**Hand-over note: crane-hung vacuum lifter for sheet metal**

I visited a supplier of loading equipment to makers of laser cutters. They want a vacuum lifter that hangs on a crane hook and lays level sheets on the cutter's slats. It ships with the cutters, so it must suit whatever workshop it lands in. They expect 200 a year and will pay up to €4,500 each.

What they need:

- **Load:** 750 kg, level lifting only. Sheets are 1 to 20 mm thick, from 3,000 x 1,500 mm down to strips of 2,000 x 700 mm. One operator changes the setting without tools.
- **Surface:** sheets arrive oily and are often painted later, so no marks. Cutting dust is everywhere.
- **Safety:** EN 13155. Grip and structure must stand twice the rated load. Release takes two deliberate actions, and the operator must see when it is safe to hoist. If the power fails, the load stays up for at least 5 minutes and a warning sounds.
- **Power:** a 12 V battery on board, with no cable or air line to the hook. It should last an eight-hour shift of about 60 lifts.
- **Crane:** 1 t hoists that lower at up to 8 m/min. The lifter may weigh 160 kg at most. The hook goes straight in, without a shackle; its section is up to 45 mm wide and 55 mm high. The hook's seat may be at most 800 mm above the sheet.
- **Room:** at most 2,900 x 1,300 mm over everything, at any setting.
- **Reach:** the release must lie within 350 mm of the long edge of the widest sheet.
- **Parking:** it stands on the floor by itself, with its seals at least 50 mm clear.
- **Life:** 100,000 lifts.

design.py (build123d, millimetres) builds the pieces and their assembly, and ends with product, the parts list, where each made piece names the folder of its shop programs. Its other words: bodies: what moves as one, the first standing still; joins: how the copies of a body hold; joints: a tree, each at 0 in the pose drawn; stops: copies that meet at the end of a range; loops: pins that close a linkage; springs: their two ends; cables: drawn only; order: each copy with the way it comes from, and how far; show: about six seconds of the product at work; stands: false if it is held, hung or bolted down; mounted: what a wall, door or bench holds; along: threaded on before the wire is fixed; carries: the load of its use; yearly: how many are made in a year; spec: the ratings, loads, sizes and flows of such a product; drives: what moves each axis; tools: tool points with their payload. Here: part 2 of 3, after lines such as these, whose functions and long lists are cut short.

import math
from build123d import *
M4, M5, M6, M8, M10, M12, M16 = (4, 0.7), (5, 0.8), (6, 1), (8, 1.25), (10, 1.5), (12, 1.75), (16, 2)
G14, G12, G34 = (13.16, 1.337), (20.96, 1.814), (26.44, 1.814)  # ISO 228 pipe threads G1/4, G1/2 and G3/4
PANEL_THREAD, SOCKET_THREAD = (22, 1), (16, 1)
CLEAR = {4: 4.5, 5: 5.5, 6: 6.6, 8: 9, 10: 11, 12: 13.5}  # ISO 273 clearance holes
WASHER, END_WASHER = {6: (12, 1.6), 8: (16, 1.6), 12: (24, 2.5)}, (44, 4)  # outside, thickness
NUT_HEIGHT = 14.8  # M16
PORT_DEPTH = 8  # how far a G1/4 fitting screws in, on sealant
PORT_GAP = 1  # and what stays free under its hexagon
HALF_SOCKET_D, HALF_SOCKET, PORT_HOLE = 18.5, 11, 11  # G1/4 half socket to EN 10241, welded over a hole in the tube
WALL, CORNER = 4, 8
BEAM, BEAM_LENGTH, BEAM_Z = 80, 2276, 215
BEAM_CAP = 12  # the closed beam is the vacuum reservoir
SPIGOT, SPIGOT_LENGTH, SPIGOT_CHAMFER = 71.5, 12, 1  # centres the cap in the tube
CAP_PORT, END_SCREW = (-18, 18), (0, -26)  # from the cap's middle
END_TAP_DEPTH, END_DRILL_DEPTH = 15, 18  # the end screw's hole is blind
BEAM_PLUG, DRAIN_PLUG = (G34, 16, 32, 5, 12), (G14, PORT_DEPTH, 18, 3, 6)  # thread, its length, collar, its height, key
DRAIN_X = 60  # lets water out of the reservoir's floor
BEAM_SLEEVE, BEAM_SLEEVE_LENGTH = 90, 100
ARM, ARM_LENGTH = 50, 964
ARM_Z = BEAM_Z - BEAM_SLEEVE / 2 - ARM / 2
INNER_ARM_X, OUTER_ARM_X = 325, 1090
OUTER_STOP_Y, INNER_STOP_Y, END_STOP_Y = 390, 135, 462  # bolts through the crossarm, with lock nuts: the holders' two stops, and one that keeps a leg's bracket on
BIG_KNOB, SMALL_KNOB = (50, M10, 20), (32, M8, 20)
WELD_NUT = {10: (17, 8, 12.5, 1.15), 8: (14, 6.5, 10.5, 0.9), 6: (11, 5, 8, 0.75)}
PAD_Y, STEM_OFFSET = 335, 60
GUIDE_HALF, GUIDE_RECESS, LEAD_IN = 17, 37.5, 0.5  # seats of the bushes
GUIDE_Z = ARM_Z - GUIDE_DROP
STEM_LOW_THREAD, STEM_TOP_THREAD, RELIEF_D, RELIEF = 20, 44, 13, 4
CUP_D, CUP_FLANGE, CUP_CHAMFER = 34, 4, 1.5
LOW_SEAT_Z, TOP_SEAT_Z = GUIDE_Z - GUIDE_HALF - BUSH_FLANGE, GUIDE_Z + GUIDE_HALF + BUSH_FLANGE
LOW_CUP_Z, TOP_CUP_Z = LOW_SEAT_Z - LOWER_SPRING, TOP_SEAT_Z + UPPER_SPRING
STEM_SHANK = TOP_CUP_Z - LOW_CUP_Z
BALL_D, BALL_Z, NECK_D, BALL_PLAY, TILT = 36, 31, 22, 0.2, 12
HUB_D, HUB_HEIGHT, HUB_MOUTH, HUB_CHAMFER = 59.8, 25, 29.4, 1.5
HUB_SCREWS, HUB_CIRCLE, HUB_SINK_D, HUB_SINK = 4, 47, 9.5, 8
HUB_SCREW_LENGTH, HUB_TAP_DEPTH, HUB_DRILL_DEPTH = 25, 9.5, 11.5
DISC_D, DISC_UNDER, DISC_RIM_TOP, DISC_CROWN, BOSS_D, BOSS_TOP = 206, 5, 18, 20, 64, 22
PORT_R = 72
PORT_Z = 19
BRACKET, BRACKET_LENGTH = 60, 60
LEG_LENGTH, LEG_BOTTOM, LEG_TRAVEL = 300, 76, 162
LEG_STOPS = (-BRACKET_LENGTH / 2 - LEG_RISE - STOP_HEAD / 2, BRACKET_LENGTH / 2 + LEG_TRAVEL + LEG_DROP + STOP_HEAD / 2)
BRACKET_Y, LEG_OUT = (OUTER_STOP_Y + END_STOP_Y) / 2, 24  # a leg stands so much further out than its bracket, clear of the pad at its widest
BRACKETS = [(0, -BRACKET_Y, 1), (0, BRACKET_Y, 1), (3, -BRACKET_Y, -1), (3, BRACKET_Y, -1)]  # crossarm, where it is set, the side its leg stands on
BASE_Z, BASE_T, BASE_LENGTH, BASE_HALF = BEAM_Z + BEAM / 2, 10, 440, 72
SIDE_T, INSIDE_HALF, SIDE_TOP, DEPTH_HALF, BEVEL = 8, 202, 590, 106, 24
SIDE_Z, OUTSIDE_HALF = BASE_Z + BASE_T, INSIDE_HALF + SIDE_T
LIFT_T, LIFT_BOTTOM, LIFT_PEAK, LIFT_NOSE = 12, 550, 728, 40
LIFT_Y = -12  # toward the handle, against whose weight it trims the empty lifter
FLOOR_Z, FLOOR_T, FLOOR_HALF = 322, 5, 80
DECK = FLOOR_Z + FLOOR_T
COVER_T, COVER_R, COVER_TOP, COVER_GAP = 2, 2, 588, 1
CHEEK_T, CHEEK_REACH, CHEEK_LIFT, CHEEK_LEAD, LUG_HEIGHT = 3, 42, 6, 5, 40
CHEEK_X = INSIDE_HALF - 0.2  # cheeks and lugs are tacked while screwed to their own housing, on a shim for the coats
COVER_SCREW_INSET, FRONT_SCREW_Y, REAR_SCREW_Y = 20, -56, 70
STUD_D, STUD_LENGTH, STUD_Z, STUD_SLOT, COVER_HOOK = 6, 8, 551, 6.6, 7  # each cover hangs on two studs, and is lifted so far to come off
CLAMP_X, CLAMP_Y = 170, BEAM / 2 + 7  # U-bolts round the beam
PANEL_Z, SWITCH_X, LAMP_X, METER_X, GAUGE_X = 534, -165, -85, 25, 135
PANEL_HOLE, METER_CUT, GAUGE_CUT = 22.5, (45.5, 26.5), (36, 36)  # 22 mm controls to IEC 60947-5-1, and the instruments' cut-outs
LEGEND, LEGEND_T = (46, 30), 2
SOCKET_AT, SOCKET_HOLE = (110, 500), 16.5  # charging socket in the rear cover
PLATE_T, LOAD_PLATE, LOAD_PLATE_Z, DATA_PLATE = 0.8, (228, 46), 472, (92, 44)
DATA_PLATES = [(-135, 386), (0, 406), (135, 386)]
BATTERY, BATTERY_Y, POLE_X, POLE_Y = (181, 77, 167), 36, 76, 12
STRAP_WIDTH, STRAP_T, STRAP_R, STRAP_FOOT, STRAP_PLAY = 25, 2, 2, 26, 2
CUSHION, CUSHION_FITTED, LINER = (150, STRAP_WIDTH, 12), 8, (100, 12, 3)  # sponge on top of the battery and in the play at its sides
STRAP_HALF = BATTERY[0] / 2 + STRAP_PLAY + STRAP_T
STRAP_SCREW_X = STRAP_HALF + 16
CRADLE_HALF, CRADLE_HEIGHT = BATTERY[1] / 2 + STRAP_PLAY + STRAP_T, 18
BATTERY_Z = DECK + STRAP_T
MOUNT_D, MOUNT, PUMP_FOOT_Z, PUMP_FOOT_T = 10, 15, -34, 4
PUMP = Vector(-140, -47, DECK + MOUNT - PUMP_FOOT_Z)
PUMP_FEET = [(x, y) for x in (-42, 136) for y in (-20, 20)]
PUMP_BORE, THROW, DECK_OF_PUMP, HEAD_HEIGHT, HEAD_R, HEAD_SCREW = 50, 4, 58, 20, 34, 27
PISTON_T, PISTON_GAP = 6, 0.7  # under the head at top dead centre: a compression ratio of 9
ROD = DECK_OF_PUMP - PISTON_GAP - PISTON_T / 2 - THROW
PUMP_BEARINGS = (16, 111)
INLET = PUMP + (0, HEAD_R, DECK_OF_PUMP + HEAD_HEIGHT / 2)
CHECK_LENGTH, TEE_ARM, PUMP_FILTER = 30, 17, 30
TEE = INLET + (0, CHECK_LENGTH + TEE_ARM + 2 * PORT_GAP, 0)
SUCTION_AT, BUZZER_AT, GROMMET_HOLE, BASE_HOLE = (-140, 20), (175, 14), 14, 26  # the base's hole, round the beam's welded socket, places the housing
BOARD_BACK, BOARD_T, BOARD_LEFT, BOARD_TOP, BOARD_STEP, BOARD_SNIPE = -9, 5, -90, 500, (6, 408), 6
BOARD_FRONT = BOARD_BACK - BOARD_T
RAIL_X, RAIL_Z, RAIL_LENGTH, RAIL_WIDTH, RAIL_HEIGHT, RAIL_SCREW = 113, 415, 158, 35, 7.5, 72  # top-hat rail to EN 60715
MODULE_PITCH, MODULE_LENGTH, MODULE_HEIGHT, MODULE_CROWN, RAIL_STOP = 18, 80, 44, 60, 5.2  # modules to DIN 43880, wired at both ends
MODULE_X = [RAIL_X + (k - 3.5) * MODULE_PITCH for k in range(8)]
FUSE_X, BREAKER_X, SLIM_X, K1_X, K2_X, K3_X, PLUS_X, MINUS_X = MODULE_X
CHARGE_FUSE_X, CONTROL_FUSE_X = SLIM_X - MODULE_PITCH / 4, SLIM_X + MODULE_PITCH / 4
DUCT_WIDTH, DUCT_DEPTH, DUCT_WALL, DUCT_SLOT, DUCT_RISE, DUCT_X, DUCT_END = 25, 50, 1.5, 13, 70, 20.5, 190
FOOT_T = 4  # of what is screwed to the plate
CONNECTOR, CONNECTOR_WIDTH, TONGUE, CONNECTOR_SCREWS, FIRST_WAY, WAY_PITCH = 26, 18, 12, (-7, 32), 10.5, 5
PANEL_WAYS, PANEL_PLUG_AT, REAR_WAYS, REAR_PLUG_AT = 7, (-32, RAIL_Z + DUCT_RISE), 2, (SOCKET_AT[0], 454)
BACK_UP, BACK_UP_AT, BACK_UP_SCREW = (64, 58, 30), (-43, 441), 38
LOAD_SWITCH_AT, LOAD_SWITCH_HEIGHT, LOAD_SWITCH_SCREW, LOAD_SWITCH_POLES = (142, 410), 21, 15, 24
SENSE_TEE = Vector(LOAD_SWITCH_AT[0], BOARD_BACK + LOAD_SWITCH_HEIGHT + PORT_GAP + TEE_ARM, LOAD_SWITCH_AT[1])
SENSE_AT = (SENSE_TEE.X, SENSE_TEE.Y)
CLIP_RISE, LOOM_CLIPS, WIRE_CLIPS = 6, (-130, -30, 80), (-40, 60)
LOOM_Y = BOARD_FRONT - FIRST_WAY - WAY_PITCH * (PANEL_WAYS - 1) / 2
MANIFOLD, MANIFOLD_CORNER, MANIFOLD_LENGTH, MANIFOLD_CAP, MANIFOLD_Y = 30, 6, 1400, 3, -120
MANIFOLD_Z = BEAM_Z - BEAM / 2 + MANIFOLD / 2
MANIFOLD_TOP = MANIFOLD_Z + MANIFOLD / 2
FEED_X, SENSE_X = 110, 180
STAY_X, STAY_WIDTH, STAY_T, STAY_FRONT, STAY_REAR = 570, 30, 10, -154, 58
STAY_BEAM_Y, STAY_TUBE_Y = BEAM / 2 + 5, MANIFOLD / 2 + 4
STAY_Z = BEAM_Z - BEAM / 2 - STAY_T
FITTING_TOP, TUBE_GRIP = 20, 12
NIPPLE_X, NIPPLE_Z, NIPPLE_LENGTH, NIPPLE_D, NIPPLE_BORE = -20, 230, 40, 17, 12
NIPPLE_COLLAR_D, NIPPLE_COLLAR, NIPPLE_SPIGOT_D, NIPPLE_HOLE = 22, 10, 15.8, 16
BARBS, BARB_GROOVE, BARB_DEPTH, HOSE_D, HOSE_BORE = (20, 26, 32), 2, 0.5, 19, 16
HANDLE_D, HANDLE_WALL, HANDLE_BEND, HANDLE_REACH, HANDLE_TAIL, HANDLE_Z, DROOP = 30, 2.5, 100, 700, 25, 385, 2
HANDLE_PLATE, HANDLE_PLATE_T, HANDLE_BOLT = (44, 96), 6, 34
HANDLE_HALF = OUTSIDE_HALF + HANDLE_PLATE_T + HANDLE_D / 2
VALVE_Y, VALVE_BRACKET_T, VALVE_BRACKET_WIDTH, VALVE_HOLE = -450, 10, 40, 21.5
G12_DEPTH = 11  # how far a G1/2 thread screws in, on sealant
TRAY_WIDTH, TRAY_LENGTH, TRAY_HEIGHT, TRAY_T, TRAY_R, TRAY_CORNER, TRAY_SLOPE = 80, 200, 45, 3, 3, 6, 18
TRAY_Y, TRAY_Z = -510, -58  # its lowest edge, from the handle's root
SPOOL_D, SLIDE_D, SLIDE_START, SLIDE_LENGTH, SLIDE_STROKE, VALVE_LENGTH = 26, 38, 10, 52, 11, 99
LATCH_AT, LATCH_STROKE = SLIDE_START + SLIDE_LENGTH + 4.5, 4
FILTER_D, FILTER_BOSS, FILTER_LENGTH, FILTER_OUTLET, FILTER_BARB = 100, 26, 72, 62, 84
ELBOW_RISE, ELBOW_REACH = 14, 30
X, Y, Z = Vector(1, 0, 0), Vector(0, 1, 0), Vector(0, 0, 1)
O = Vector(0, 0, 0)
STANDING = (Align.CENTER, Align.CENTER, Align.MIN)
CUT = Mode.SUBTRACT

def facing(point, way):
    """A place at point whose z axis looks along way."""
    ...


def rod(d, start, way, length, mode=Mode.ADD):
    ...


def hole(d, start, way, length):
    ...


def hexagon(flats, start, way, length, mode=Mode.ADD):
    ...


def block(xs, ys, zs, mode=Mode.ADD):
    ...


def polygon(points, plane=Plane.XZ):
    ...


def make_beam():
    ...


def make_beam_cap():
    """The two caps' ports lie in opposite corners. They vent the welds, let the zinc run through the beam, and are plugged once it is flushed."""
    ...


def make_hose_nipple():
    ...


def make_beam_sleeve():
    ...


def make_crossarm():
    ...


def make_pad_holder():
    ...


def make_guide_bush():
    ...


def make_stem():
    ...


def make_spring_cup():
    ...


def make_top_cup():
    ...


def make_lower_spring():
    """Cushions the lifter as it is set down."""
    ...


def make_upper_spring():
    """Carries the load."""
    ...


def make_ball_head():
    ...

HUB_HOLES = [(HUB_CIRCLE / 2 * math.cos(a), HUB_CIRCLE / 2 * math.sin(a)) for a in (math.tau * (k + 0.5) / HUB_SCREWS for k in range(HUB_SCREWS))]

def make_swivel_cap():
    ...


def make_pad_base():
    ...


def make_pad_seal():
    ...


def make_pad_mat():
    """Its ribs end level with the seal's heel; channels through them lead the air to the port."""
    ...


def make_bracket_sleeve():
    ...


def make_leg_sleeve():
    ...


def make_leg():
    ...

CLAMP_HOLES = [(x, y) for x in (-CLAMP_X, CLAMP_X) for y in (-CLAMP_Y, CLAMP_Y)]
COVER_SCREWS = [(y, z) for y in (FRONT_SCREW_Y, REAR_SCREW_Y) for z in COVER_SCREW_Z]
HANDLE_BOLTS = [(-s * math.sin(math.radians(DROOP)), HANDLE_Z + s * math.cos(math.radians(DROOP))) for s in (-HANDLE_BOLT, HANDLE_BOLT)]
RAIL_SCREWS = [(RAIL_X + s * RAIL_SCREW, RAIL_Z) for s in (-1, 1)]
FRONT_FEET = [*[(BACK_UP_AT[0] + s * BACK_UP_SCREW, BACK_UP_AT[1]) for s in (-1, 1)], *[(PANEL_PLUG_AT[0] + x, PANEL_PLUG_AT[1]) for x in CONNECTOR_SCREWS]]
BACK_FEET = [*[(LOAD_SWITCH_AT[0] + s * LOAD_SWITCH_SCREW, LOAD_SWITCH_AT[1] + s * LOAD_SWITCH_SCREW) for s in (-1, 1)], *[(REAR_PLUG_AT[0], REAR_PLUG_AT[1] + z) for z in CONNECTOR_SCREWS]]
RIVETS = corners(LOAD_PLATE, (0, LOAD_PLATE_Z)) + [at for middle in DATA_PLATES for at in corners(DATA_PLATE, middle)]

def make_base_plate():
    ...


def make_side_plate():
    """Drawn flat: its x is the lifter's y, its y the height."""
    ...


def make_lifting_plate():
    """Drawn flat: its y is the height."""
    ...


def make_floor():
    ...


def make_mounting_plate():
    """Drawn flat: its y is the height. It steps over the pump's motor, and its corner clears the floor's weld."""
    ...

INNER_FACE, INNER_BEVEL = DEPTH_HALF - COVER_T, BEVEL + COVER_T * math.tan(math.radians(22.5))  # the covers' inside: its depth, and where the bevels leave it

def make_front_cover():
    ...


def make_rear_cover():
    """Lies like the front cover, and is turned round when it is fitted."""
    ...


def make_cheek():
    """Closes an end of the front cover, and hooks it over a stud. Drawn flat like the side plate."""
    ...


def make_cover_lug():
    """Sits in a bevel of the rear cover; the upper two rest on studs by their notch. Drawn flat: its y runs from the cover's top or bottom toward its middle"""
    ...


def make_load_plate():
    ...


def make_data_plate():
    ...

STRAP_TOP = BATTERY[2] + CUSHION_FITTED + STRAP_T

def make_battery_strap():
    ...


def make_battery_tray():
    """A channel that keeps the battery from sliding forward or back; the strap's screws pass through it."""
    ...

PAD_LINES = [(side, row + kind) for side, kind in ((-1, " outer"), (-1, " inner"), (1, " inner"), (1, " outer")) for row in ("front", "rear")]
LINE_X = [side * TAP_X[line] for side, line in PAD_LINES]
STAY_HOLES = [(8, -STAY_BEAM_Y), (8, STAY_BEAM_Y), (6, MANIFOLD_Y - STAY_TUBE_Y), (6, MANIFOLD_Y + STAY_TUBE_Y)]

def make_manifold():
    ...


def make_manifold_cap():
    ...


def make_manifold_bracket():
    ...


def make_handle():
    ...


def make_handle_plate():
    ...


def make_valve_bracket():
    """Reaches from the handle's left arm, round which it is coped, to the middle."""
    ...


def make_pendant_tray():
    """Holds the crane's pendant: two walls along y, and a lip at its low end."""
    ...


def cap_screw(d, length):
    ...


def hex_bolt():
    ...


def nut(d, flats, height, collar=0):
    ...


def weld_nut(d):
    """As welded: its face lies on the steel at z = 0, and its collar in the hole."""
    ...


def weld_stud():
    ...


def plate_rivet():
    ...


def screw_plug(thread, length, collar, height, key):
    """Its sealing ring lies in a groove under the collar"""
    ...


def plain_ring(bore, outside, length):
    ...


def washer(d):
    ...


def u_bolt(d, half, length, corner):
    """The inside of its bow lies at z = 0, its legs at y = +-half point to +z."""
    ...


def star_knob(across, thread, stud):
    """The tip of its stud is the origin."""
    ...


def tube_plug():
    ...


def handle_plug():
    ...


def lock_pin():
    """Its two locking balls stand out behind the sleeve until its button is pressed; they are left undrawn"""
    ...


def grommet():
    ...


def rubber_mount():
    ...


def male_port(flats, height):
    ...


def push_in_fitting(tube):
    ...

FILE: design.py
def slide_valve_body():
    """Along z from the bracket: the filter's port below, the pads' port on top. A wall parts them; the sleeve's chamber bridges it, or joins the pads to the vent groove."""
    middle, end = SLIDE_START + SLIDE_LENGTH / 2, SLIDE_START + SLIDE_LENGTH + SLIDE_STROKE
    with BuildPart() as body:
        hexagon(30, O, Z, SLIDE_START)
        rod(SPOOL_D, O, Z, end)
        hexagon(30, Z * end, Z, VALVE_LENGTH - end)
        hole(9, Z * (middle - 2), -Z, VALVE_LENGTH)
        hole(9, Z * (middle + 2), Z, VALVE_LENGTH)
        hole(G12[0], O, Z, G12_DEPTH + 2)
        hole(G12[0], Z * VALVE_LENGTH, -Z, G12_DEPTH + 2)
        for z in (middle - 6, middle + 6):
            hole(6.5, (-SPOOL_D / 2, 0, z), X, SPOOL_D)
        block((-5, 5), (-SPOOL_D, 3.5 - SPOOL_D / 2), (middle + 15, end + 8), CUT)
        hole(7.1, (0, 6, LATCH_AT), Y, SPOOL_D)
        hole(9.2, (0, 5.5, LATCH_AT), Y, LATCH_STROKE + 1)
    return body.part


def slide_valve_sleeve():
    r, bore, middle = SLIDE_D / 2, SPOOL_D / 2 + 0.03, SLIDE_LENGTH / 2
    with BuildPart() as sleeve:
        revolve(polygon([(bore, 0), (r - 1, 0), (r, 1), (r, 9), (r - 1.5, 12), (r - 1.5, SLIDE_LENGTH - 12), (r, SLIDE_LENGTH - 9), (r, SLIDE_LENGTH - 1), (r - 1, SLIDE_LENGTH), (bore, SLIDE_LENGTH),
                         (bore, middle + 10), (bore + 3, middle + 10), (bore + 3, middle - 10), (bore, middle - 10)]), Axis.Z)
    return sleeve.part


def slide_valve_latch():
    """A button that its own spring holds up in the sleeve's way."""
    with BuildPart() as latch:
        rod(7, O, Z, 7)
        rod(9, O, Z, 1)
    return latch.part


def feed_elbow():
    with BuildPart() as elbow:
        rod(G12[0], Z * PORT_GAP, -Z, PORT_GAP + G12_DEPTH)
        hexagon(22, Z * PORT_GAP, Z, 4)
        rod(18, Z * PORT_GAP, Z, ELBOW_RISE + 9)
        rod(17, Z * ELBOW_RISE, X, ELBOW_REACH)
        hole(9, -Z * G12_DEPTH, Z, G12_DEPTH + ELBOW_RISE + 5)
        hole(9, Z * ELBOW_RISE, X, ELBOW_REACH)
        hole(12, (ELBOW_REACH, 0, ELBOW_RISE), -X, TUBE_GRIP)
    return elbow.part


def filter_can():
    """Along z from the bracket: the inlet boss, then the can with its outlet barb toward +y."""
    r, end = FILTER_D / 2, FILTER_BOSS + FILTER_LENGTH - 10
    with BuildPart() as can:
        revolve(polygon([(G12[0] / 2, 0), (15, 0), (15, FILTER_BOSS), (r - 6, FILTER_BOSS), (r, FILTER_BOSS + 6), (r, end), (r - 1.5, end), (r - 1.5, FILTER_BOSS + 7), (r - 7, FILTER_BOSS + 1.5), (7, FILTER_BOSS + 1.5),
                         (7, 14), (G12[0] / 2, 14)]), Axis.Z)
        rod(NIPPLE_COLLAR_D, (0, r - 1.2, FILTER_OUTLET), Y, 7)
        rod(NIPPLE_D, (0, r, FILTER_OUTLET), Y, FILTER_BARB - r)
        hole(NIPPLE_BORE, (0, r - 5, FILTER_OUTLET), Y, FILTER_BARB)
    return can.part


def filter_lid():
    r, end = FILTER_D / 2, FILTER_BOSS + FILTER_LENGTH
    with BuildPart() as lid:
        revolve(polygon([(0, end), (r - 2, end), (r + 3, end - 5), (r + 3, end - 14), (r, end - 14), (r, end - 10), (r - 1.5, end - 10), (r - 1.5, end - 6), (r - 5, end - 2), (0, end - 2)]), Axis.Z)
        with PolarLocations(r + 2, 3, start_angle=-90):
            with Locations(Z * (end - 22)):
                Box(3, 10, 32)  # toggle clips
    return lid.part


def filter_element():
    """Pleated paper, through which the air passes; drawn as open fins"""
    with BuildPart() as element:
        with BuildSketch(Plane.XY.offset(FILTER_BOSS + 1.5)):
            with PolarLocations(26, 16):
                Rectangle(16, 3)
        extrude(amount=FILTER_LENGTH - 3.5)
        with BuildSketch(Plane.XY.offset(FILTER_BOSS + 1.5), Plane.XY.offset(FILTER_BOSS + FILTER_LENGTH - 5)):
            Circle(35)
            Circle(17, mode=CUT)
        extrude(amount=3)
    return element.part


def hose_clamp():
    r = HOSE_D / 2
    with BuildPart() as clamp:
        rod(2 * r + 1.6, -Z * 4.5, Z, 9)
        rod(7, (r + 3.6, -8, 0), Y, 16)
        hole(2 * r, -Z * 4.5, Z, 9)
    return clamp.part


def check_valve():
    with BuildPart() as valve:
        male_port(17, CHECK_LENGTH)
        hole(G14[0], Z * (PORT_GAP + CHECK_LENGTH), -Z, PORT_DEPTH + 1)
        hole(7, -Z * PORT_DEPTH, Z, PORT_DEPTH + CHECK_LENGTH)
    return valve.part


def pump_filter():
    """Its membrane passes air but no water or dust; it is left undrawn"""
    with BuildPart() as body:
        male_port(17, PUMP_FILTER)
        rod(26, Z * (PORT_GAP + 6), Z, PUMP_FILTER - 12)
        hole(G14[0], Z * (PORT_GAP + PUMP_FILTER), -Z, PORT_DEPTH + 1)
        hole(7, -Z * PORT_DEPTH, Z, PORT_DEPTH + PUMP_FILTER)
    return body.part


def tee():
    """Its run lies along y, PORT_GAP + TEE_ARM above the face that its branch is screwed into."""
    centre = Z * (PORT_GAP + TEE_ARM)
    with BuildPart() as body:
        rod(G14[0], centre, -Z, TEE_ARM + PORT_GAP + PORT_DEPTH)
        rod(18, centre - Y * TEE_ARM, Y, 2 * TEE_ARM)
        hole(7, centre, -Z, 2 * TEE_ARM)
        hole(8, centre - Y * TEE_ARM, Y, 2 * TEE_ARM)
        for way in (Y, -Y):
            hole(G14[0], centre + way * TEE_ARM, -way, PORT_DEPTH + 1)
    return body.part


def silencer():
    with BuildPart() as body:
        male_port(15, 5)
        with Locations(Z * (PORT_GAP + 5)):
            Cone(6.5, 4.5, 16, align=STANDING)
        hole(6, -Z * PORT_DEPTH, Z, PORT_DEPTH + 22)
    return body.part


def hose(outside, inside, points, radii):
    with BuildPart() as tube:
        with BuildLine() as path:
            FilletPolyline(*points, radius=radii)
        with BuildSketch(Plane(points[0], z_dir=Vector(points[1]) - points[0])):
            Circle(outside / 2)
            Circle(inside / 2, mode=CUT)
        sweep(path=path.wire())
    return tube.part


# ---------------------------------------------------------------- bought: the pump, about its crank

HEAD_LOBES = [(x, y) for x in (-HEAD_SCREW, HEAD_SCREW) for y in (-HEAD_SCREW, HEAD_SCREW)]


def lobed(z, height):
    with BuildSketch(Plane.XY.offset(z)) as outline:
        Circle(HEAD_R - 2)
        with Locations(*HEAD_LOBES):
            Circle(5.5)
        for turn in (45, -45):
            Rectangle(2 * math.sqrt(2) * HEAD_SCREW, 11, rotation=turn)
    extrude(outline.sketch, amount=height)


def pump_body():
    with BuildPart() as body:
        block((-24, 26), (-30, 30), (-30, 30))
        fillet(body.edges().filter_by(Axis.X), 6)
        rod(2 * HEAD_R - 8, Z * 30, Z, DECK_OF_PUMP - 30)
        lobed(DECK_OF_PUMP - 12, 12)
        block((PUMP_FEET[0][0] - 8, PUMP_FEET[-1][0] + 8), (-28, 28), (PUMP_FOOT_Z, PUMP_FOOT_Z + PUMP_FOOT_T))
        hole(48, -X * 21, X, 35)
        hole(22, X * 14, X, 12)
        hole(PUMP_BORE, Z * 33, Z, DECK_OF_PUMP)
        block((-8, 8), (-16, 16), (0, 34), CUT)
        for x, y in HEAD_LOBES:
            hole(M4[0], (x, y, DECK_OF_PUMP), -Z, 12)
        for x, y in PUMP_FEET:
            hole(CLEAR[4], (x, y, PUMP_FOOT_Z), Z, PUMP_FOOT_T)
    return body.part


def pump_motor():
    """Can, magnets and end bell."""
    with BuildPart() as motor:
        revolve(polygon([(26, 26), (29, 26), (29, 120), (27, 122), (14, 122), (14, 126), (0, 126), (0, 120), (11, 120), (11, 110), (26, 110), (26, 94), (21.5, 94), (21.5, 40), (26, 40)], Plane(O, x_dir=Y, z_dir=-Z)), Axis.X)
    return motor.part


def pump_bearing():
    with BuildPart() as bearing:
        rod(22, O, X, 7)
        hole(8, O, X, 7)
    return bearing.part


def pump_rotor():
    """Shaft, eccentric, counterweight, armature and commutator."""
    with BuildPart() as rotor:
        rod(7.96, X * 5, X, 113)
        rod(15, (-5, 0, THROW), X, 11)
        rod(24, (6, 0, -8), X, 6)
        rod(12, X * 23, X, 88)
        rod(42, X * 42, X, 50)
        rod(18, X * 95, X, 11)
    return rotor.part


def pump_piston():
    """A rocking piston, in one with its rod; the origin is the big end."""
    with BuildPart() as piston:
        with Locations(Z * ROD):
            Sphere(PUMP_BORE / 2 - 0.05)
            Box(PUMP_BORE, PUMP_BORE, PISTON_T, mode=Mode.INTERSECT)
        block((-3, 3), (-5, 5), (0, ROD))
        rod(32, -X * 4.5, X, 9)
        hole(15.06, -X * 5, X, 10)
    return piston.part


def pump_head():
    """The inlet faces +y and the outlet +x; each opens into the cylinder through a reed valve."""
    with BuildPart() as head:
        lobed(0, HEAD_HEIGHT)
        for way in (X, Y):
            port = way * HEAD_R + Z * HEAD_HEIGHT / 2
            rod(18, port, -way, 10)
            hole(G14[0], port, -way, PORT_DEPTH + 1)
            hole(7, port, -way, 24)
            hole(6, way * 14, Z, HEAD_HEIGHT / 2)
        for x, y in HEAD_LOBES:
            hole(CLEAR[4], (x, y, 0), Z, HEAD_HEIGHT)
    return head.part


# ---------------------------------------------------------------- bought: electrics. A panel's face lies at z = 0, with the part's body below it.

CONTROL_DEPTH, METER_DEPTH, GAUGE_DEPTH, SOCKET_DEPTH, SWITCH_HEIGHT = 42, 22, 25, 20, 52
GAUGE_PORT = Vector(0, -20, -GAUGE_DEPTH - 7)


def battery():
    with BuildPart() as case:
        Box(*BATTERY, align=STANDING)
        fillet(case.edges(), 2.5)
        for side in (-1, 1):
            rod(12, (side * POLE_X, POLE_Y - BATTERY_Y, BATTERY[2]), Z, 4)
    return case.part


def pole_cover():
    """Stretched over a pole and its cable lug; the cable leaves through the top."""
    with BuildPart() as cover:
        rod(16, O, Z, 10)
        fillet(cover.edges().sort_by(Axis.Z)[-1], 3)
        hole(11.4, O, Z, 7)
        hole(3.4, O, Z, 10)
    return cover.part


def sponge(size):
    """Drawn free, standing on its adhesive face."""
    with BuildPart() as strip:
        Box(*size, align=STANDING)
    return strip.part


def panel_control(dome):
    with BuildPart() as control:
        rod(29, O, Z, 6)
        if dome:
            rod(26, Z * 6, Z, dome)
            fillet(control.edges().sort_by(Axis.Z)[-1], dome / 2)
        rod(PANEL_THREAD[0], O, -Z, 16)
        rod(20, O, -Z, CONTROL_DEPTH)
    return control.part


def legend_holder():
    """Lies under a control's bezel, with its tag toward +x."""
    length, width = LEGEND
    with BuildPart() as holder:
        with BuildSketch():
            with Locations(((length - width) / 2, 0)):
                RectangleRounded(length, width, 3)
            Circle(PANEL_HOLE / 2, mode=CUT)
        extrude(amount=LEGEND_T)
        block((width / 2 + 1, length - width / 2 - 2), (2 - width / 2, width / 2 - 2), (LEGEND_T - 0.5, LEGEND_T), CUT)
    return holder.part


def main_switch():
    with BuildPart() as switch:
        add(panel_control(0))
        hole(19.2, Z * 6, -Z, 10)
    return switch.part


def switch_button():
    with BuildPart() as button:
        rod(19, -Z * 2, Z, 11)
        fillet(button.edges().sort_by(Axis.Z)[-1], 1.5)
    return button.part


def instrument(face, cut, depth):
    """A bezel with a sunk display, and a case with two catches that spring out behind the panel."""
    half = cut[0] / 2 - 0.2
    with BuildPart() as case:
        Box(*face, 4, align=STANDING)
        chamfer(case.faces().sort_by(Axis.Z)[-1].edges(), 1)
        block((5 - face[0] / 2, face[0] / 2 - 5), (max(5 - face[1] / 2, -8), face[1] / 2 - 5), (3, 4), CUT)
        block((-half, half), (0.2 - cut[1] / 2, cut[1] / 2 - 0.2), (-depth, 0))
        extrude(polygon([(-half - 0.7, -COVER_T), (-half, -COVER_T - 6), (half, -COVER_T - 6), (half + 0.7, -COVER_T)]), amount=4, both=True)
    return case.part


def digital_switch():
    with BuildPart() as switch:
        add(instrument((40, 40), GAUGE_CUT, GAUGE_DEPTH))
        for x in (-10, 0, 10):
            rod(5, (x, -13.5, 4), Z, 1)
        rod(13, -Z * GAUGE_DEPTH, -Z, 14)
        rod(12, GAUGE_PORT, Y, -GAUGE_PORT.Y)
        hole(8, GAUGE_PORT, Y, TUBE_GRIP)
    return switch.part


def vacuum_switch():
    with BuildPart() as switch:
        male_port(24, 12)
        rod(22, Z * PORT_GAP, Z, SWITCH_HEIGHT - PORT_GAP)
        hole(4, -Z * PORT_DEPTH, Z, PORT_DEPTH + 6)
    return switch.part


def load_switch():
    """A diaphragm switch on a square foot, with its terminals toward -y."""
    with BuildPart() as switch:
        Box(40, 40, FOOT_T, align=STANDING)
        rod(34, O, Z, LOAD_SWITCH_HEIGHT)
        block((-9, 9), (-LOAD_SWITCH_POLES, 0), (0, 14))
        hole(G14[0], Z * LOAD_SWITCH_HEIGHT, -Z, PORT_DEPTH + 1)
        for s in (-1, 1):
            hole(CLEAR[4], (s * LOAD_SWITCH_SCREW, -s * LOAD_SWITCH_SCREW, 0), Z, FOOT_T)
    return switch.part


def back_up_battery():
    """Its lid and cells are drawn in one with it"""
    with BuildPart() as case:
        Box(*BACK_UP, align=STANDING)
        fillet(case.edges().filter_by(Axis.Z), 3)
        Box(2 * BACK_UP_SCREW + 10, 12, FOOT_T, align=STANDING)
        for s in (-1, 1):
            hole(CLEAR[4], (s * BACK_UP_SCREW, 0, 0), Z, FOOT_T)
    return case.part


def connector_half(ways, xs, low, mode):
    """A shell with its ways stacked along z, and the tongue or its pocket, which one cut corner keys and two ramped barbs hold."""
    top, half = FIRST_WAY + WAY_PITCH * ways, CONNECTOR_WIDTH / 2
    block(xs, (-half, half), (low, top))
    side, floor, roof = half - 3, FIRST_WAY - 2, top - 2
    extrude(polygon([(-side, floor), (side, floor), (side, roof - 3), (side - 3, roof), (-side, roof)], Plane.YZ), amount=TONGUE, dir=X, mode=mode)
    barb = [(3, side), (4, side + 0.5), (TONGUE - 3, side)]
    extrude(polygon([*barb, *[(x, -y) for x, y in reversed(barb)]], Plane.XY.offset(floor + 1)), amount=4, dir=Z, mode=mode)


def connector_socket(ways):
    """Its mouth lies at x = 0, and its wires leave toward +x."""
    with BuildPart() as socket:
        block((CONNECTOR_SCREWS[0] - 5, CONNECTOR_SCREWS[1] + 5), (-CONNECTOR_WIDTH / 2, CONNECTOR_WIDTH / 2), (0, FOOT_T))
        connector_half(ways, (0, CONNECTOR), 0, CUT)
        for x in CONNECTOR_SCREWS:
            hole(CLEAR[4], X * x, Z, FOOT_T)
    return socket.part


def connector_plug(ways):
    """Its contacts are left undrawn"""
    with BuildPart() as plug:
        connector_half(ways, (-CONNECTOR, 0), FIRST_WAY - 2, Mode.ADD)
    return plug.part


def wire_duct():
    """A run above the rail, one below it and a riser, mitred together; the lid is drawn in one with them"""
    slot, fingers = DUCT_SLOT / 2, (5, DUCT_DEPTH - 4)
    with BuildPart() as duct:
        for inset, mode in ((0, Mode.ADD), (DUCT_WALL, CUT)):
            half, depth = DUCT_WIDTH / 2 - inset, (inset, DUCT_DEPTH - inset)
            block((DUCT_X - half, DUCT_X + half), (-DUCT_RISE, DUCT_RISE), depth, mode)
            for y in (-DUCT_RISE, DUCT_RISE):
                block((DUCT_X - half, DUCT_END), (y - half, y + half), depth, mode)
        for k, x in enumerate(MODULE_X):
            y = DUCT_RISE - k * MODULE_PITCH
            block((x - slot, x + slot), (-DUCT_RISE - DUCT_WIDTH, DUCT_RISE + DUCT_WIDTH), fingers, CUT)
            block((DUCT_X - DUCT_WIDTH, DUCT_X), (y - slot, y + slot), fingers, CUT)
    return duct.part


def cable_clip(width):
    """Stands on its adhesive face; the wires run through it along x."""
    with BuildPart() as clip:
        Box(16, width, CLIP_RISE + 4, align=STANDING)
        block((-8, 8), (1.5 - width / 2, width / 2 - 1.5), (CLIP_RISE - 2.5, CLIP_RISE + 2.5), CUT)
        block((-8, 8), (-0.75, 0.75), (CLIP_RISE, CLIP_RISE + 4), CUT)
    return clip.part


def charging_socket():
    with BuildPart() as socket:
        rod(19, O, Z, 3)
        rod(SOCKET_THREAD[0], O, -Z, 10)
        rod(14, O, -Z, SOCKET_DEPTH)
        hole(12.4, Z * 3, -Z, 10)
        rod(9, -Z * 7, Z, 8)
        for x in (-2.5, 2.5):
            hole(2.4, (x, 0, -6), Z, 7)  # the live contacts lie deep in the insulator
    return socket.part


def din_rail():
    half, top = RAIL_WIDTH / 2, RAIL_HEIGHT
    side = [(12.5, 1), (12.5, top), (half, top), (half, top - 1), (13.5, top - 1), (13.5, 0)]
    with BuildPart() as rail:
        extrude(polygon([*side, *[(-y, z) for y, z in reversed(side)]], Plane.YZ), amount=RAIL_LENGTH / 2, both=True)
        for end in (-1, 1):
            hole(CLEAR[4], (end * RAIL_SCREW, 0, 0), Z, 1)
    return rail.part


def rail_module(width, height=MODULE_HEIGHT, crown=0, length=MODULE_LENGTH):
    """Stands on the rail's top, and hooks under its edges."""
    half, edge = length / 2, RAIL_WIDTH / 2
    side = [(edge, 0), (edge, -1), (edge - 0.6, -1), (edge, -4), (half, -4), (half, height)]
    with BuildPart() as module:
        extrude(polygon([*side, *[(-y, z) for y, z in reversed(side)]], Plane.YZ), amount=width / 2, both=True)
        if crown:
            block((-width / 2, width / 2), (-22.5, 22.5), (height, crown))
    return module.part


# ---------------------------------------------------------------- places

def sign(v):
    return 1 if v > 0 else -1


def turned(side):
    return Rot(0, 0, 0 if side > 0 else 180)


ARM_X = (-OUTER_ARM_X, -INNER_ARM_X, INNER_ARM_X, OUTER_ARM_X)
STATIONS = [(x, y) for x in ARM_X for y in (-PAD_Y, PAD_Y)]
HOLDER_AT = [Pos(x, y, ARM_Z) * turned(x) for x, y in STATIONS]
STEM_AT = [Vector(x + sign(x) * STEM_OFFSET, y, 0) for x, y in STATIONS]
PAD_AT = [Pos(p) * turned(p.X if "inner" in line else -p.X) for p, (_, line) in zip(STEM_AT, PAD_LINES)]
PAD_PORT_AT = [pad * Pos(PORT_R, 0, PORT_Z) for pad in PAD_AT]
BRACKET_AT = [Pos(ARM_X[arm], y, ARM_Z) * turned(side) for arm, y, side in BRACKETS]
LEG_AT = [Pos(0, sign(y) * LEG_OUT, 0) * bracket * Pos(BRACKET, 0, 0) for bracket, (_, y, _) in zip(BRACKET_AT, BRACKETS)]
PIN_WAY = [Y * sign(y) for _, y, _ in BRACKETS]  # the pins pull out past the crossarms' ends, away from the holders
CAP_AT = [Plane((-BEAM_LENGTH / 2, 0, BEAM_Z), x_dir=Z, z_dir=-X).location, Plane((BEAM_LENGTH / 2, 0, BEAM_Z), x_dir=Y, z_dir=X).location]
DRAIN_AT = facing((DRAIN_X, 0, BEAM_Z - BEAM / 2), -Z)
MANIFOLD_PORT_AT = [*[Pos(x, MANIFOLD_Y, MANIFOLD_TOP) for x in (*LINE_X, SENSE_X)], facing((FEED_X, MANIFOLD_Y - MANIFOLD / 2, MANIFOLD_Z), -Y)]
*LINE_FITTING_AT, SENSE_FITTING_AT, FEED_FITTING_AT = [port * Pos(0, 0, HALF_SOCKET) for port in MANIFOLD_PORT_AT]
STOP_AT = [*[Pos(x, sign(y) * OUTER_STOP_Y, ARM_Z) for x, y in STATIONS], *[facing((x, sign(y) * INNER_STOP_Y, ARM_Z), X * sign(x)) * Rot(0, 0, 30) for x, y in STATIONS],
           *[place * facing(Z * z, X) for z in LEG_STOPS for place in LEG_AT], *[Pos(ARM_X[arm], sign(y) * END_STOP_Y, ARM_Z) for arm, y, _ in BRACKETS]]  # on the tube's axis; the head lies toward +z
HANDLE_AT = Pos(0, 0, HANDLE_Z) * Rot(DROOP, 0, 0)
VALVE_AT = HANDLE_AT * facing((0, VALVE_Y - VALVE_BRACKET_T, 0), -Y)
FILTER_AT = HANDLE_AT * facing((0, VALVE_Y, 0), Y)
ELBOW_AT = VALVE_AT * Pos(0, 0, VALVE_LENGTH)
GAUGE_AT = facing((GAUGE_X, -DEPTH_HALF, PANEL_Z), -Y)
FORWARD, UPWARD = VALVE_AT.z_axis.direction, HANDLE_AT.z_axis.direction
CONTROL_Y = -DEPTH_HALF - LEGEND_T
PUMP_FILTER_AT = facing(TEE - Z * TEE_ARM, -Z)
PANEL_CONNECTOR_AT = facing((PANEL_PLUG_AT[0], BOARD_FRONT, PANEL_PLUG_AT[1]), -Y)
REAR_CONNECTOR_AT = Plane((REAR_PLUG_AT[0], BOARD_BACK, REAR_PLUG_AT[1]), x_dir=Z, z_dir=Y).location
SMALL_FITTING_AT = [*PAD_PORT_AT, SENSE_FITTING_AT, Pos(*SUCTION_AT, BASE_Z + HALF_SOCKET), PUMP_FILTER_AT * Pos(0, 0, PORT_GAP + PUMP_FILTER),
                    *[facing(SENSE_TEE + way * TEE_ARM, way) for way in (-Z, Z)], *LINE_FITTING_AT]
VALVE_NIPPLE = VALVE_BRACKET_T + 2 * G12_DEPTH
HOSE_GRIP = NIPPLE_LENGTH - NIPPLE_COLLAR - 4
NIPPLE_SEAT = Vector(NIPPLE_X, -BEAM / 2 - NIPPLE_LENGTH + HOSE_GRIP, NIPPLE_Z)


def spot(place, x=0.0, y=0.0, z=0.0):
    return (place * Pos(x, y, z)).position


def on_rail(x):
    return facing((x, BOARD_FRONT - RAIL_HEIGHT, RAIL_Z), -Y)


def tube_seat(fitting):
    return spot(fitting, z=FITTING_TOP - TUBE_GRIP)


FILTER_SEAT = spot(FILTER_AT, 0, FILTER_BARB - HOSE_GRIP, FILTER_OUTLET)


def reservoir_hose():
    low = FILTER_SEAT - UPWARD * 225
    return hose(HOSE_D, HOSE_BORE, [FILTER_SEAT, low, (NIPPLE_X, -240, low.Z), NIPPLE_SEAT - Y * 115, NIPPLE_SEAT], 80)


def feed_hose():
    start, end = spot(ELBOW_AT, ELBOW_REACH - TUBE_GRIP, 0, ELBOW_RISE), tube_seat(FEED_FITTING_AT)
    return hose(12, 9, [start, start + X * 54, (84, -400, 226), (100, -268, 150), end - Y * 55, end], [38, 500, 80, 60])


def suction_tube():
    start, end = tube_seat(SMALL_FITTING_AT[9]), tube_seat(SMALL_FITTING_AT[10])
    return hose(8, 6, [start, (*SUCTION_AT, DECK + 13), end - Z * 24, end], 30)


def sensing_tube():
    start, end, under = tube_seat(SMALL_FITTING_AT[8]), tube_seat(SMALL_FITTING_AT[11]), FLOOR_Z - 28
    return hose(8, 6, [start, start + Z * 32, (SENSE_X - 6, -BASE_HALF, under), (*SENSE_AT, under), end], 25)


def gauge_tube():
    """Over the mounting plate, and down in a loop that lets the front cover come off."""
    start, end = tube_seat(SMALL_FITTING_AT[12]), spot(GAUGE_AT, *(GAUGE_PORT + Y * TUBE_GRIP))
    top, low, x = BOARD_TOP + 32, RAIL_Z + 32, GAUGE_X + 50
    return hose(8, 6, [start, (*SENSE_AT, top), (x, end.Y, top), (x, end.Y, low), (end.X, end.Y, low), end], 24)


CLAMP_BOLT_LENGTH, STAY_BOLT_LENGTH, TUBE_BOLT_LENGTH = BEAM + BASE_T + 22, BEAM + STAY_T + 16, MANIFOLD + STAY_T + 12
SIDES = (-1, 1)

if __name__ == "__main__":
    beam_cap, beam_sleeve, crossarm, plug = make_beam_cap(), make_beam_sleeve(), make_crossarm(), tube_plug()
    holder, bush, stem, cup, top_cup, lower_spring, upper_spring = make_pad_holder(), make_guide_bush(), make_stem(), make_spring_cup(), make_top_cup(), make_lower_spring(), make_upper_spring()
    ball_head, swivel_cap, pad_base, pad_seal, pad_mat = make_ball_head(), make_swivel_cap(), make_pad_base(), make_pad_seal(), make_pad_mat()
    bracket_sleeve, leg_sleeve, leg, pin = make_bracket_sleeve(), make_leg_sleeve(), make_leg(), lock_pin()
    side_plate, cheek, lug, data_plate = make_side_plate(), make_cheek(), make_cover_lug(), make_data_plate()
    manifold_cap, manifold_bracket, handle_plate, round_plug = make_manifold_cap(), make_manifold_bracket(), make_handle_plate(), handle_plug()
    big_knob, small_knob, big_weld_nut, small_weld_nut = star_knob(*BIG_KNOB), star_knob(*SMALL_KNOB), weld_nut(10), weld_nut(8)
    stop_screw, end_screw, hub_screw, cover_screw, handle_bolt = cap_screw(6, ARM + 10), cap_screw(12, 16), cap_screw(5, HUB_SCREW_LENGTH), cap_screw(6, 16), hex_bolt()
    small_screw, strap_screw, head_screw = cap_screw(4, 8), cap_screw(5, 10), cap_screw(4, 30)
    stem_nut, nut12, nut8, nut6, panel_nut = nut(16, 24, NUT_HEIGHT), nut(12, 18, 10.8, 3.6), nut(8, 13, 6.8, 2.4), nut(6, 10, 5.2, 1.8), nut(PANEL_THREAD[0], 26, 5)
    washer6, washer8, end_washer, washer12 = washer(6), washer(8), plain_ring(CLEAR[12], *END_WASHER), washer(12)
    clamp_bolt, stay_bolt, tube_bolt = u_bolt(12, CLAMP_Y, CLAMP_BOLT_LENGTH, CORNER), u_bolt(8, STAY_BEAM_Y, STAY_BOLT_LENGTH, CORNER), u_bolt(6, STAY_TUBE_Y, TUBE_BOLT_LENGTH, MANIFOLD_CORNER)
    fitting, clamp, ring, mount, bearing = push_in_fitting(8), hose_clamp(), grommet(), rubber_mount(), pump_bearing()
    module, slim_module = rail_module(MODULE_PITCH - 0.5, crown=MODULE_CROWN), rail_module(MODULE_PITCH / 2 - 0.2, crown=MODULE_CROWN)
    terminal_block, rail_stop = rail_module(MODULE_PITCH - 0.5), rail_module(RAIL_STOP, 30, length=50)
    half_socket, cover_nut, boot, liner = plain_ring(G14[0], HALF_SOCKET_D, HALF_SOCKET), weld_nut(6), pole_cover(), sponge(LINER)
    beam_plug, stud, rivet, legend, branch = screw_plug(*BEAM_PLUG), weld_stud(), plate_rivet(), legend_holder(), tee()
    loom_clip, wire_clip = cable_clip(WAY_PITCH * PANEL_WAYS + 5), cable_clip(LIFT_T)

    assembly = Compound(children=[
        Pos(0, 0, BEAM_Z) * make_beam(),  # Beam-1
        *[place * beam_cap for place in CAP_AT],  # Beam cap
        facing((NIPPLE_X, -BEAM / 2, NIPPLE_Z), -Y) * make_hose_nipple(),  # Hose nipple-1
        *[place * half_socket for place in (Pos(*SUCTION_AT, BASE_Z), DRAIN_AT)],  # Beam socket
        DRAIN_AT * Pos(0, 0, HALF_SOCKET) * screw_plug(*DRAIN_PLUG),  # Drain plug-1
        *[place * Pos(*CAP_PORT, BEAM_CAP) * beam_plug for place in CAP_AT],  # Beam plug
        *[place * Pos(*END_SCREW, BEAM_CAP) * end_washer for place in CAP_AT],  # End washer
        *[place * Pos(*END_SCREW, BEAM_CAP + END_WASHER[1]) * end_screw for place in CAP_AT],  # End screw

        *[Pos(x, 0, ARM_Z) * crossarm for x in ARM_X],  # Crossarm
        *[Pos(x, 0, BEAM_Z) * beam_sleeve for x in ARM_X],  # Beam sleeve
        *[facing((x, -BEAM_SLEEVE / 2, BEAM_Z), -Y) * big_weld_nut for x in ARM_X],  # Sleeve nut

        *[facing((x, -BEAM / 2, BEAM_Z), -Y) * big_knob for x in ARM_X],  # Beam knob
        *[facing((x, sign(y) * ARM_LENGTH / 2, ARM_Z), Y * sign(y)) * plug for x, y in STATIONS],  # Tube plug
        *[place * Pos(0, 0, ARM / 2) * stop_screw for place in STOP_AT],  # Stop screw
        *[place * facing(-Z * ARM / 2, -Z) * nut6 for place in STOP_AT],  # Stop nut

        *[place * holder for place in HOLDER_AT],  # Pad holder
        *[place * facing(-X * ARM / 2, -X) * small_knob for place in HOLDER_AT + BRACKET_AT],  # Arm knob
        *[facing(p + Z * GUIDE_Z + way * GUIDE_HALF, way) * bush for way in (-Z, Z) for p in STEM_AT],  # Guide bush
        *[Pos(p + Z * LOW_CUP_Z) * stem for p in STEM_AT],  # Stem
        *[Pos(p + Z * LOW_CUP_Z) * cup for p in STEM_AT],  # Spring cup
        *[facing(p + Z * TOP_CUP_Z, -Z) * top_cup for p in STEM_AT],  # Top cup
        *[Pos(p + Z * LOW_CUP_Z) * lower_spring for p in STEM_AT],  # Lower spring
        *[Pos(p + Z * TOP_SEAT_Z) * upper_spring for p in STEM_AT],  # Upper spring
        *[Pos(p + Z * (TOP_CUP_Z + CUP_FLANGE + k * NUT_HEIGHT)) * stem_nut for k in (0, 1) for p in STEM_AT],  # Stem nut
        *[Pos(p + Z * BALL_Z) * ball_head for p in STEM_AT],  # Ball head
        *[pad * pad_base for pad in PAD_AT],  # Pad base
        *[pad * pad_seal for pad in PAD_AT],  # Pad seal
        *[pad * pad_mat for pad in PAD_AT],  # Pad mat
        *[pad * Pos(0, 0, BOSS_TOP) * swivel_cap for pad in PAD_AT],  # Swivel cap
        *[pad * Pos(x, y, BOSS_TOP + HUB_HEIGHT - HUB_SINK) * hub_screw for pad in PAD_AT for x, y in HUB_HOLES],  # Hub screw
        *[place * fitting for place in SMALL_FITTING_AT],  # Tube fitting

        *[place * bracket_sleeve for place in BRACKET_AT],  # Bracket sleeve
        *[place * facing(-X * BRACKET / 2, -X) * small_weld_nut for place in BRACKET_AT],  # Bracket nut
        *[place * leg_sleeve for place in LEG_AT],  # Leg sleeve
        *[place * leg for place in LEG_AT],  # Leg
        *[place * facing((0, 0, LEG_BOTTOM - ARM_Z + z), way) * plug for z, way in ((0, -Z), (LEG_LENGTH, Z)) for place in LEG_AT],  # Tube plug
        *[facing(place.position + way * BRACKET / 2, way) * pin for place, way in zip(LEG_AT, PIN_WAY)],  # Leg pin

        Pos(0, 0, BASE_Z) * make_base_plate(),  # Base plate-1
        *[facing((x, 0, 0), X) * side_plate for x in (-OUTSIDE_HALF, INSIDE_HALF)],  # Side plate
        facing((0, LIFT_Y + LIFT_T / 2, 0), -Y) * make_lifting_plate(),  # Lifting plate-1
        Pos(0, 0, FLOOR_Z) * make_floor(),  # Floor-1
        facing((0, BOARD_BACK, 0), -Y) * make_mounting_plate(),  # Mounting plate-1
        *[facing((s * INSIDE_HALF, y, STUD_Z), X * -s) * stud for s in SIDES for y in (FRONT_SCREW_Y, REAR_SCREW_Y)],  # Cover stud
        *[Pos(s * CLAMP_X, 0, BEAM_Z - BEAM / 2) * clamp_bolt for s in SIDES],  # Housing U-bolt
        *[Pos(x, y, SIDE_Z) * washer12 for x, y in CLAMP_HOLES],  # Washer M12
        *[Pos(x, y, SIDE_Z + WASHER[12][1]) * nut12 for x, y in CLAMP_HOLES],  # Nut M12
        Pos(O) * make_front_cover(),  # Front cover-1
        *[facing((x, 0, 0), X) * cheek for x in (-CHEEK_X, CHEEK_X - CHEEK_T)],  # Cheek
        Rot(0, 0, 180) * make_rear_cover(),  # Rear cover-1
        *[facing((x, 0, FLOOR_Z), X) * lug for x in (-CHEEK_X, CHEEK_X - CHEEK_T)],  # Cover lug
        *[facing((x, 0, COVER_TOP), -X) * lug for x in (CHEEK_T - CHEEK_X, CHEEK_X)],  # Cover lug
        *[facing((s * OUTSIDE_HALF, y, z), X * s) * cover_screw for s in SIDES for y, z in COVER_SCREWS],  # Cover screw
        *[facing((s * (CHEEK_X - CHEEK_T), y, z), X * -s) * cover_nut for s in SIDES for y, z in COVER_SCREWS],  # Cover nut
        facing((0, -DEPTH_HALF, LOAD_PLATE_Z), -Y) * make_load_plate(),  # Load plate-1
        *[facing((x, -DEPTH_HALF, z), -Y) * data_plate for x, z in DATA_PLATES],  # Data plate
        *[facing((x, -DEPTH_HALF - PLATE_T, z), -Y) * rivet for x, z in RIVETS],  # Plate rivet
        *[facing((x, -DEPTH_HALF, PANEL_Z), -Y) * turned(s) * legend for s, x in zip(SIDES, (SWITCH_X, LAMP_X))],  # Legend holder
        facing((SWITCH_X, CONTROL_Y, PANEL_Z), -Y) * main_switch(),  # Main switch-1
        facing((SWITCH_X, CONTROL_Y, PANEL_Z), -Y) * switch_button(),  # Switch button-1
        facing((LAMP_X, CONTROL_Y, PANEL_Z), -Y) * panel_control(10),  # Lamp-1
        facing((*BUZZER_AT, FLOOR_Z), -Z) * panel_control(4),  # Buzzer-1
        *[facing((x, -INNER_FACE, PANEL_Z), Y) * panel_nut for x in (SWITCH_X, LAMP_X)],  # Panel nut
        Pos(*BUZZER_AT, DECK) * panel_nut,  # Panel nut-3
        facing((METER_X, -DEPTH_HALF, PANEL_Z), -Y) * instrument((48, 29), METER_CUT, METER_DEPTH),  # Battery meter-1
        GAUGE_AT * digital_switch(),  # Digital vacuum switch-1
        facing((SOCKET_AT[0], DEPTH_HALF, SOCKET_AT[1]), Y) * charging_socket(),  # Charging socket-1
        facing((SOCKET_AT[0], INNER_FACE, SOCKET_AT[1]), -Y) * nut(SOCKET_THREAD[0], 19, 3),  # Socket nut-1

        Pos(0, BATTERY_Y, DECK) * make_battery_tray(),  # Battery tray-1
        Pos(0, BATTERY_Y, BATTERY_Z) * battery(),  # Battery-1
        Pos(0, BATTERY_Y, BATTERY_Z) * make_battery_strap(),  # Battery strap-1
        facing((0, BATTERY_Y, BATTERY_Z + STRAP_TOP - STRAP_T), -Z) * sponge(CUSHION),  # Battery cushion-1
        *[facing((s * (STRAP_HALF - STRAP_T), BATTERY_Y, BATTERY_Z + BATTERY[2] / 2), X * -s) * Rot(0, 0, 90) * liner for s in SIDES],  # Battery liner
        *[facing((0, BATTERY_Y + s * (CRADLE_HALF - STRAP_T), DECK + CRADLE_HEIGHT - LINER[1] / 2), Y * -s) * liner for s in SIDES],  # Battery liner
        *[Pos(s * POLE_X, POLE_Y, BATTERY_Z + BATTERY[2]) * boot for s in SIDES],  # Pole cover
        *[Pos(s * STRAP_SCREW_X, BATTERY_Y, BATTERY_Z + STRAP_T) * strap_screw for s in SIDES],  # Strap screw
        facing((RAIL_X, BOARD_FRONT, RAIL_Z), -Y) * din_rail(),  # DIN rail-1
        on_rail(FUSE_X) * module,  # Fuse holder-1
        on_rail(BREAKER_X) * module,  # Pump breaker-1
        on_rail(CHARGE_FUSE_X) * slim_module,  # Charging fuse holder-1
        on_rail(CONTROL_FUSE_X) * slim_module,  # Control fuse holder-1
        *[on_rail(x) * module for x in (K1_X, K2_X)],  # Relay
        on_rail(K3_X) * module,  # Voltage relay-1
        *[on_rail(x) * terminal_block for x in (PLUS_X, MINUS_X)],  # Terminal block
        *[on_rail(RAIL_X + s * (len(MODULE_X) * MODULE_PITCH + RAIL_STOP) / 2) * rail_stop for s in SIDES],  # Rail stop
        facing((0, BOARD_FRONT, RAIL_Z), -Y) * wire_duct(),  # Wire duct-1
        facing((BACK_UP_AT[0], BOARD_FRONT, BACK_UP_AT[1]), -Y) * back_up_battery(),  # Back-up battery-1
        PANEL_CONNECTOR_AT * connector_socket(PANEL_WAYS),  # Panel socket-1
        PANEL_CONNECTOR_AT * connector_plug(PANEL_WAYS),  # Panel plug-1
        REAR_CONNECTOR_AT * connector_socket(REAR_WAYS),  # Rear socket-1
        REAR_CONNECTOR_AT * connector_plug(REAR_WAYS),  # Rear plug-1
        *[facing((x, LOOM_Y, COVER_TOP - COVER_T), -Z) * loom_clip for x in LOOM_CLIPS],  # Loom clip
        *[facing((x, LIFT_Y, LIFT_BOTTOM), -Z) * wire_clip for x in WIRE_CLIPS],  # Wire clip
        *[Pos(PUMP.X + x, PUMP.Y + y, DECK) * mount for x, y in PUMP_FEET],  # Pump mount
        *[Pos(PUMP + (x, y, PUMP_FOOT_Z + PUMP_FOOT_T)) * small_screw for x, y in PUMP_FEET],  # Screw M4
        *[facing((x, BOARD_FRONT - 1, z), -Y) * small_screw for x, z in RAIL_SCREWS],  # Screw M4
        *[facing((x, BOARD_FRONT - FOOT_T, z), -Y) * small_screw for x, z in FRONT_FEET],  # Screw M4
        *[facing((x, BOARD_BACK + FOOT_T, z), Y) * small_screw for x, z in BACK_FEET],  # Screw M4
        Pos(PUMP) * pump_body(),  # Pump body-1
        Pos(PUMP) * pump_motor(),  # Pump motor-1
        *[Pos(PUMP + X * x) * bearing for x in PUMP_BEARINGS],  # Pump bearing
        Pos(PUMP) * pump_rotor(),  # Pump rotor-1
        Pos(PUMP + Z * THROW) * pump_piston(),  # Pump piston-1
        Pos(PUMP + Z * DECK_OF_PUMP) * pump_head(),  # Pump head-1
        *[Pos(PUMP + (x, y, DECK_OF_PUMP + HEAD_HEIGHT)) * head_screw for x, y in HEAD_LOBES],  # Head screw
        facing((PUMP.X + HEAD_R, PUMP.Y, INLET.Z), X) * silencer(),  # Silencer-1
        facing(INLET, Y) * check_valve(),  # Check valve-1
        *[facing(centre - Y * (PORT_GAP + TEE_ARM), Y) * branch for centre in (TEE, SENSE_TEE)],  # Tee
        PUMP_FILTER_AT * pump_filter(),  # Pump filter-1
        facing((LOAD_SWITCH_AT[0], BOARD_BACK, LOAD_SWITCH_AT[1]), Y) * load_switch(),  # Load switch-1
        Pos(TEE + Z * TEE_ARM) * vacuum_switch(),  # Pump vacuum switch-1
        *[Pos(x, y, FLOOR_Z) * ring for x, y in (SUCTION_AT, SENSE_AT)],  # Grommet
        Pos(O) * suction_tube(),  # Suction tube-1
        Pos(O) * sensing_tube(),  # Sensing tube-1
        Pos(O) * gauge_tube(),  # Gauge tube-1

        Pos(0, MANIFOLD_Y, MANIFOLD_Z) * make_manifold(),  # Manifold-1
        *[facing((s * MANIFOLD_LENGTH / 2, MANIFOLD_Y, MANIFOLD_Z), X * s) * manifold_cap for s in SIDES],  # Manifold cap
        *[place * half_socket for place in MANIFOLD_PORT_AT],  # Manifold socket
        *[Pos(s * STAY_X, 0, STAY_Z) * manifold_bracket for s in SIDES],  # Manifold bracket
        *[facing((s * STAY_X, 0, BASE_Z), -Z) * stay_bolt for s in SIDES],  # Bracket U-bolt
        *[facing((s * STAY_X, MANIFOLD_Y, MANIFOLD_TOP), -Z) * tube_bolt for s in SIDES],  # Manifold U-bolt
        *[facing((s * STAY_X, y, STAY_Z), -Z) * washer8 for s in SIDES for _, y in STAY_HOLES[:2]],  # Washer M8
        *[facing((s * STAY_X, y, STAY_Z - WASHER[8][1]), -Z) * nut8 for s in SIDES for _, y in STAY_HOLES[:2]],  # Nut M8
        *[facing((s * STAY_X, y, STAY_Z), -Z) * washer6 for s in SIDES for _, y in STAY_HOLES[2:]],  # Washer M6
        *[facing((s * STAY_X, y, STAY_Z - WASHER[6][1]), -Z) * nut6 for s in SIDES for _, y in STAY_HOLES[2:]],  # Nut M6
        FEED_FITTING_AT * push_in_fitting(12),  # Feed fitting-1

        HANDLE_AT * make_handle(),  # Handle-1
        *[HANDLE_AT * facing((s * OUTSIDE_HALF, 0, 0), X * s) * handle_plate for s in SIDES],  # Handle plate
        *[HANDLE_AT * facing((s * HANDLE_HALF, HANDLE_TAIL, 0), Y) * round_plug for s in SIDES],  # Handle plug
        *[facing((s * (OUTSIDE_HALF + HANDLE_PLATE_T), y, z), X * s) * washer8 for s in SIDES for y, z in HANDLE_BOLTS],  # Washer M8
        *[facing((s * (OUTSIDE_HALF + HANDLE_PLATE_T + WASHER[8][1]), y, z), X * s) * handle_bolt for s in SIDES for y, z in HANDLE_BOLTS],  # Handle bolt
        HANDLE_AT * facing((0, VALVE_Y, 0), -Y) * make_valve_bracket(),  # Valve bracket-1
        HANDLE_AT * Pos(HANDLE_HALF + HANDLE_D / 2 + TRAY_WIDTH / 2, TRAY_Y, TRAY_Z) * Rot(TRAY_SLOPE, 0, 0) * make_pendant_tray(),  # Pendant tray-1
        VALVE_AT * slide_valve_body(),  # Slide valve-1
        VALVE_AT * Pos(0, 0, G12_DEPTH - VALVE_NIPPLE) * plain_ring(15, G12[0], VALVE_NIPPLE),  # Valve nipple-1
        VALVE_AT * Pos(0, 0, SLIDE_START) * slide_valve_sleeve(),  # Valve sleeve-1
        VALVE_AT * facing((0, 5.5 + LATCH_STROKE, LATCH_AT), Y) * slide_valve_latch(),  # Valve latch-1
        ELBOW_AT * feed_elbow(),  # Feed elbow-1
        FILTER_AT * filter_can(),  # Filter-1
        FILTER_AT * filter_element(),  # Filter element-1
        FILTER_AT * filter_lid(),  # Filter lid-1
        Pos(O) * feed_hose(),  # Feed hose-1
        Pos(O) * reservoir_hose(),  # Reservoir hose-1
        *[facing(seat + way * HOSE_GRIP / 2, way) * clamp for seat, way in ((FILTER_SEAT, -UPWARD), (NIPPLE_SEAT, -Y))],  # Hose clamp
    ])


# ---------------------------------------------------------------- what it is made of

YELLOW, ZINC, ALUMINIUM = "#e6b422 paint", "zinc steel", "aluminium"
S235, DC01, A356 = "mild steel S235", "steel DC01", "aluminium A356"
PUMP_NAME = "oil-free rocking-piston vacuum pump with brushed DC motor, 12 V 60 W, 45 L/min, -86 kPa"
VALVE_NAME = "hand slide valve 3/2 G1/2 with sprung safety latch"
FILTER_NAME = "inline vacuum filter G1/2 with paper element"
SOCKET_NAME = "weld-on steel half socket G1/4, EN 10241"
SWITCH_NAME = "latching illuminated push-button switch 22 mm, 12 V 15 A"


def xyz(v):
    return [round(c, 3) for c in v]


def thread(size, start, end, male=False):
    start, end = (Z * p if isinstance(p, (int, float)) else p for p in (start, end))
    return {"male": male, "d": size[0], "pitch": size[1], "from": xyz(start), "to": xyz(end)}


def made(name, material, finish, **more):
    return {name: {"folder": name.lower().replace(" ", "_"), "material": material, "finish": finish, **more}}


def bought(name, finish, material, grams, *threads, **more):
    return {"bought": name, "finish": finish, "material": material, "grams": grams, **({"threads": list(threads)} if threads else {}), **more}


def u_threads(size, half, length):
    return [thread(size, (0, y, length), (0, y, length - 30), True) for y in (-half, half)]


def weld_thread(size):
    _, height, _, collar = WELD_NUT[size[0]]
    return thread(size, -collar, height - collar)


PORT = thread(G14, PORT_GAP, -PORT_DEPTH, True)
PANEL_BARREL = thread(PANEL_THREAD, 0, -16, True)

pieces = {
    **made("Beam", S235, ZINC), **made("Hose nipple", S235, ZINC), **made("Crossarm", S235, ZINC), **made("Beam sleeve", S235, ZINC),
    **made("Beam cap", S235, ZINC, threads=[thread(G34, (*CAP_PORT, BEAM_CAP), (*CAP_PORT, -SPIGOT_LENGTH)), thread(M12, (*END_SCREW, BEAM_CAP), (*END_SCREW, BEAM_CAP - END_TAP_DEPTH))]),
    **made("Pad holder", A356, ALUMINIUM), **made("Guide bush", "phosphor bronze", "bronze"),
    **made("Stem", "alloy steel 42CrMo4", ZINC, threads=[thread(M16, -RELIEF, -STEM_LOW_THREAD, True), thread(M16, STEM_SHANK + RELIEF, STEM_SHANK + STEM_TOP_THREAD, True)]),
    **made("Spring cup", "free-cutting steel 11SMnPb30", ZINC), **made("Lower spring", "spring steel", ZINC), **made("Upper spring", "spring steel", ZINC),
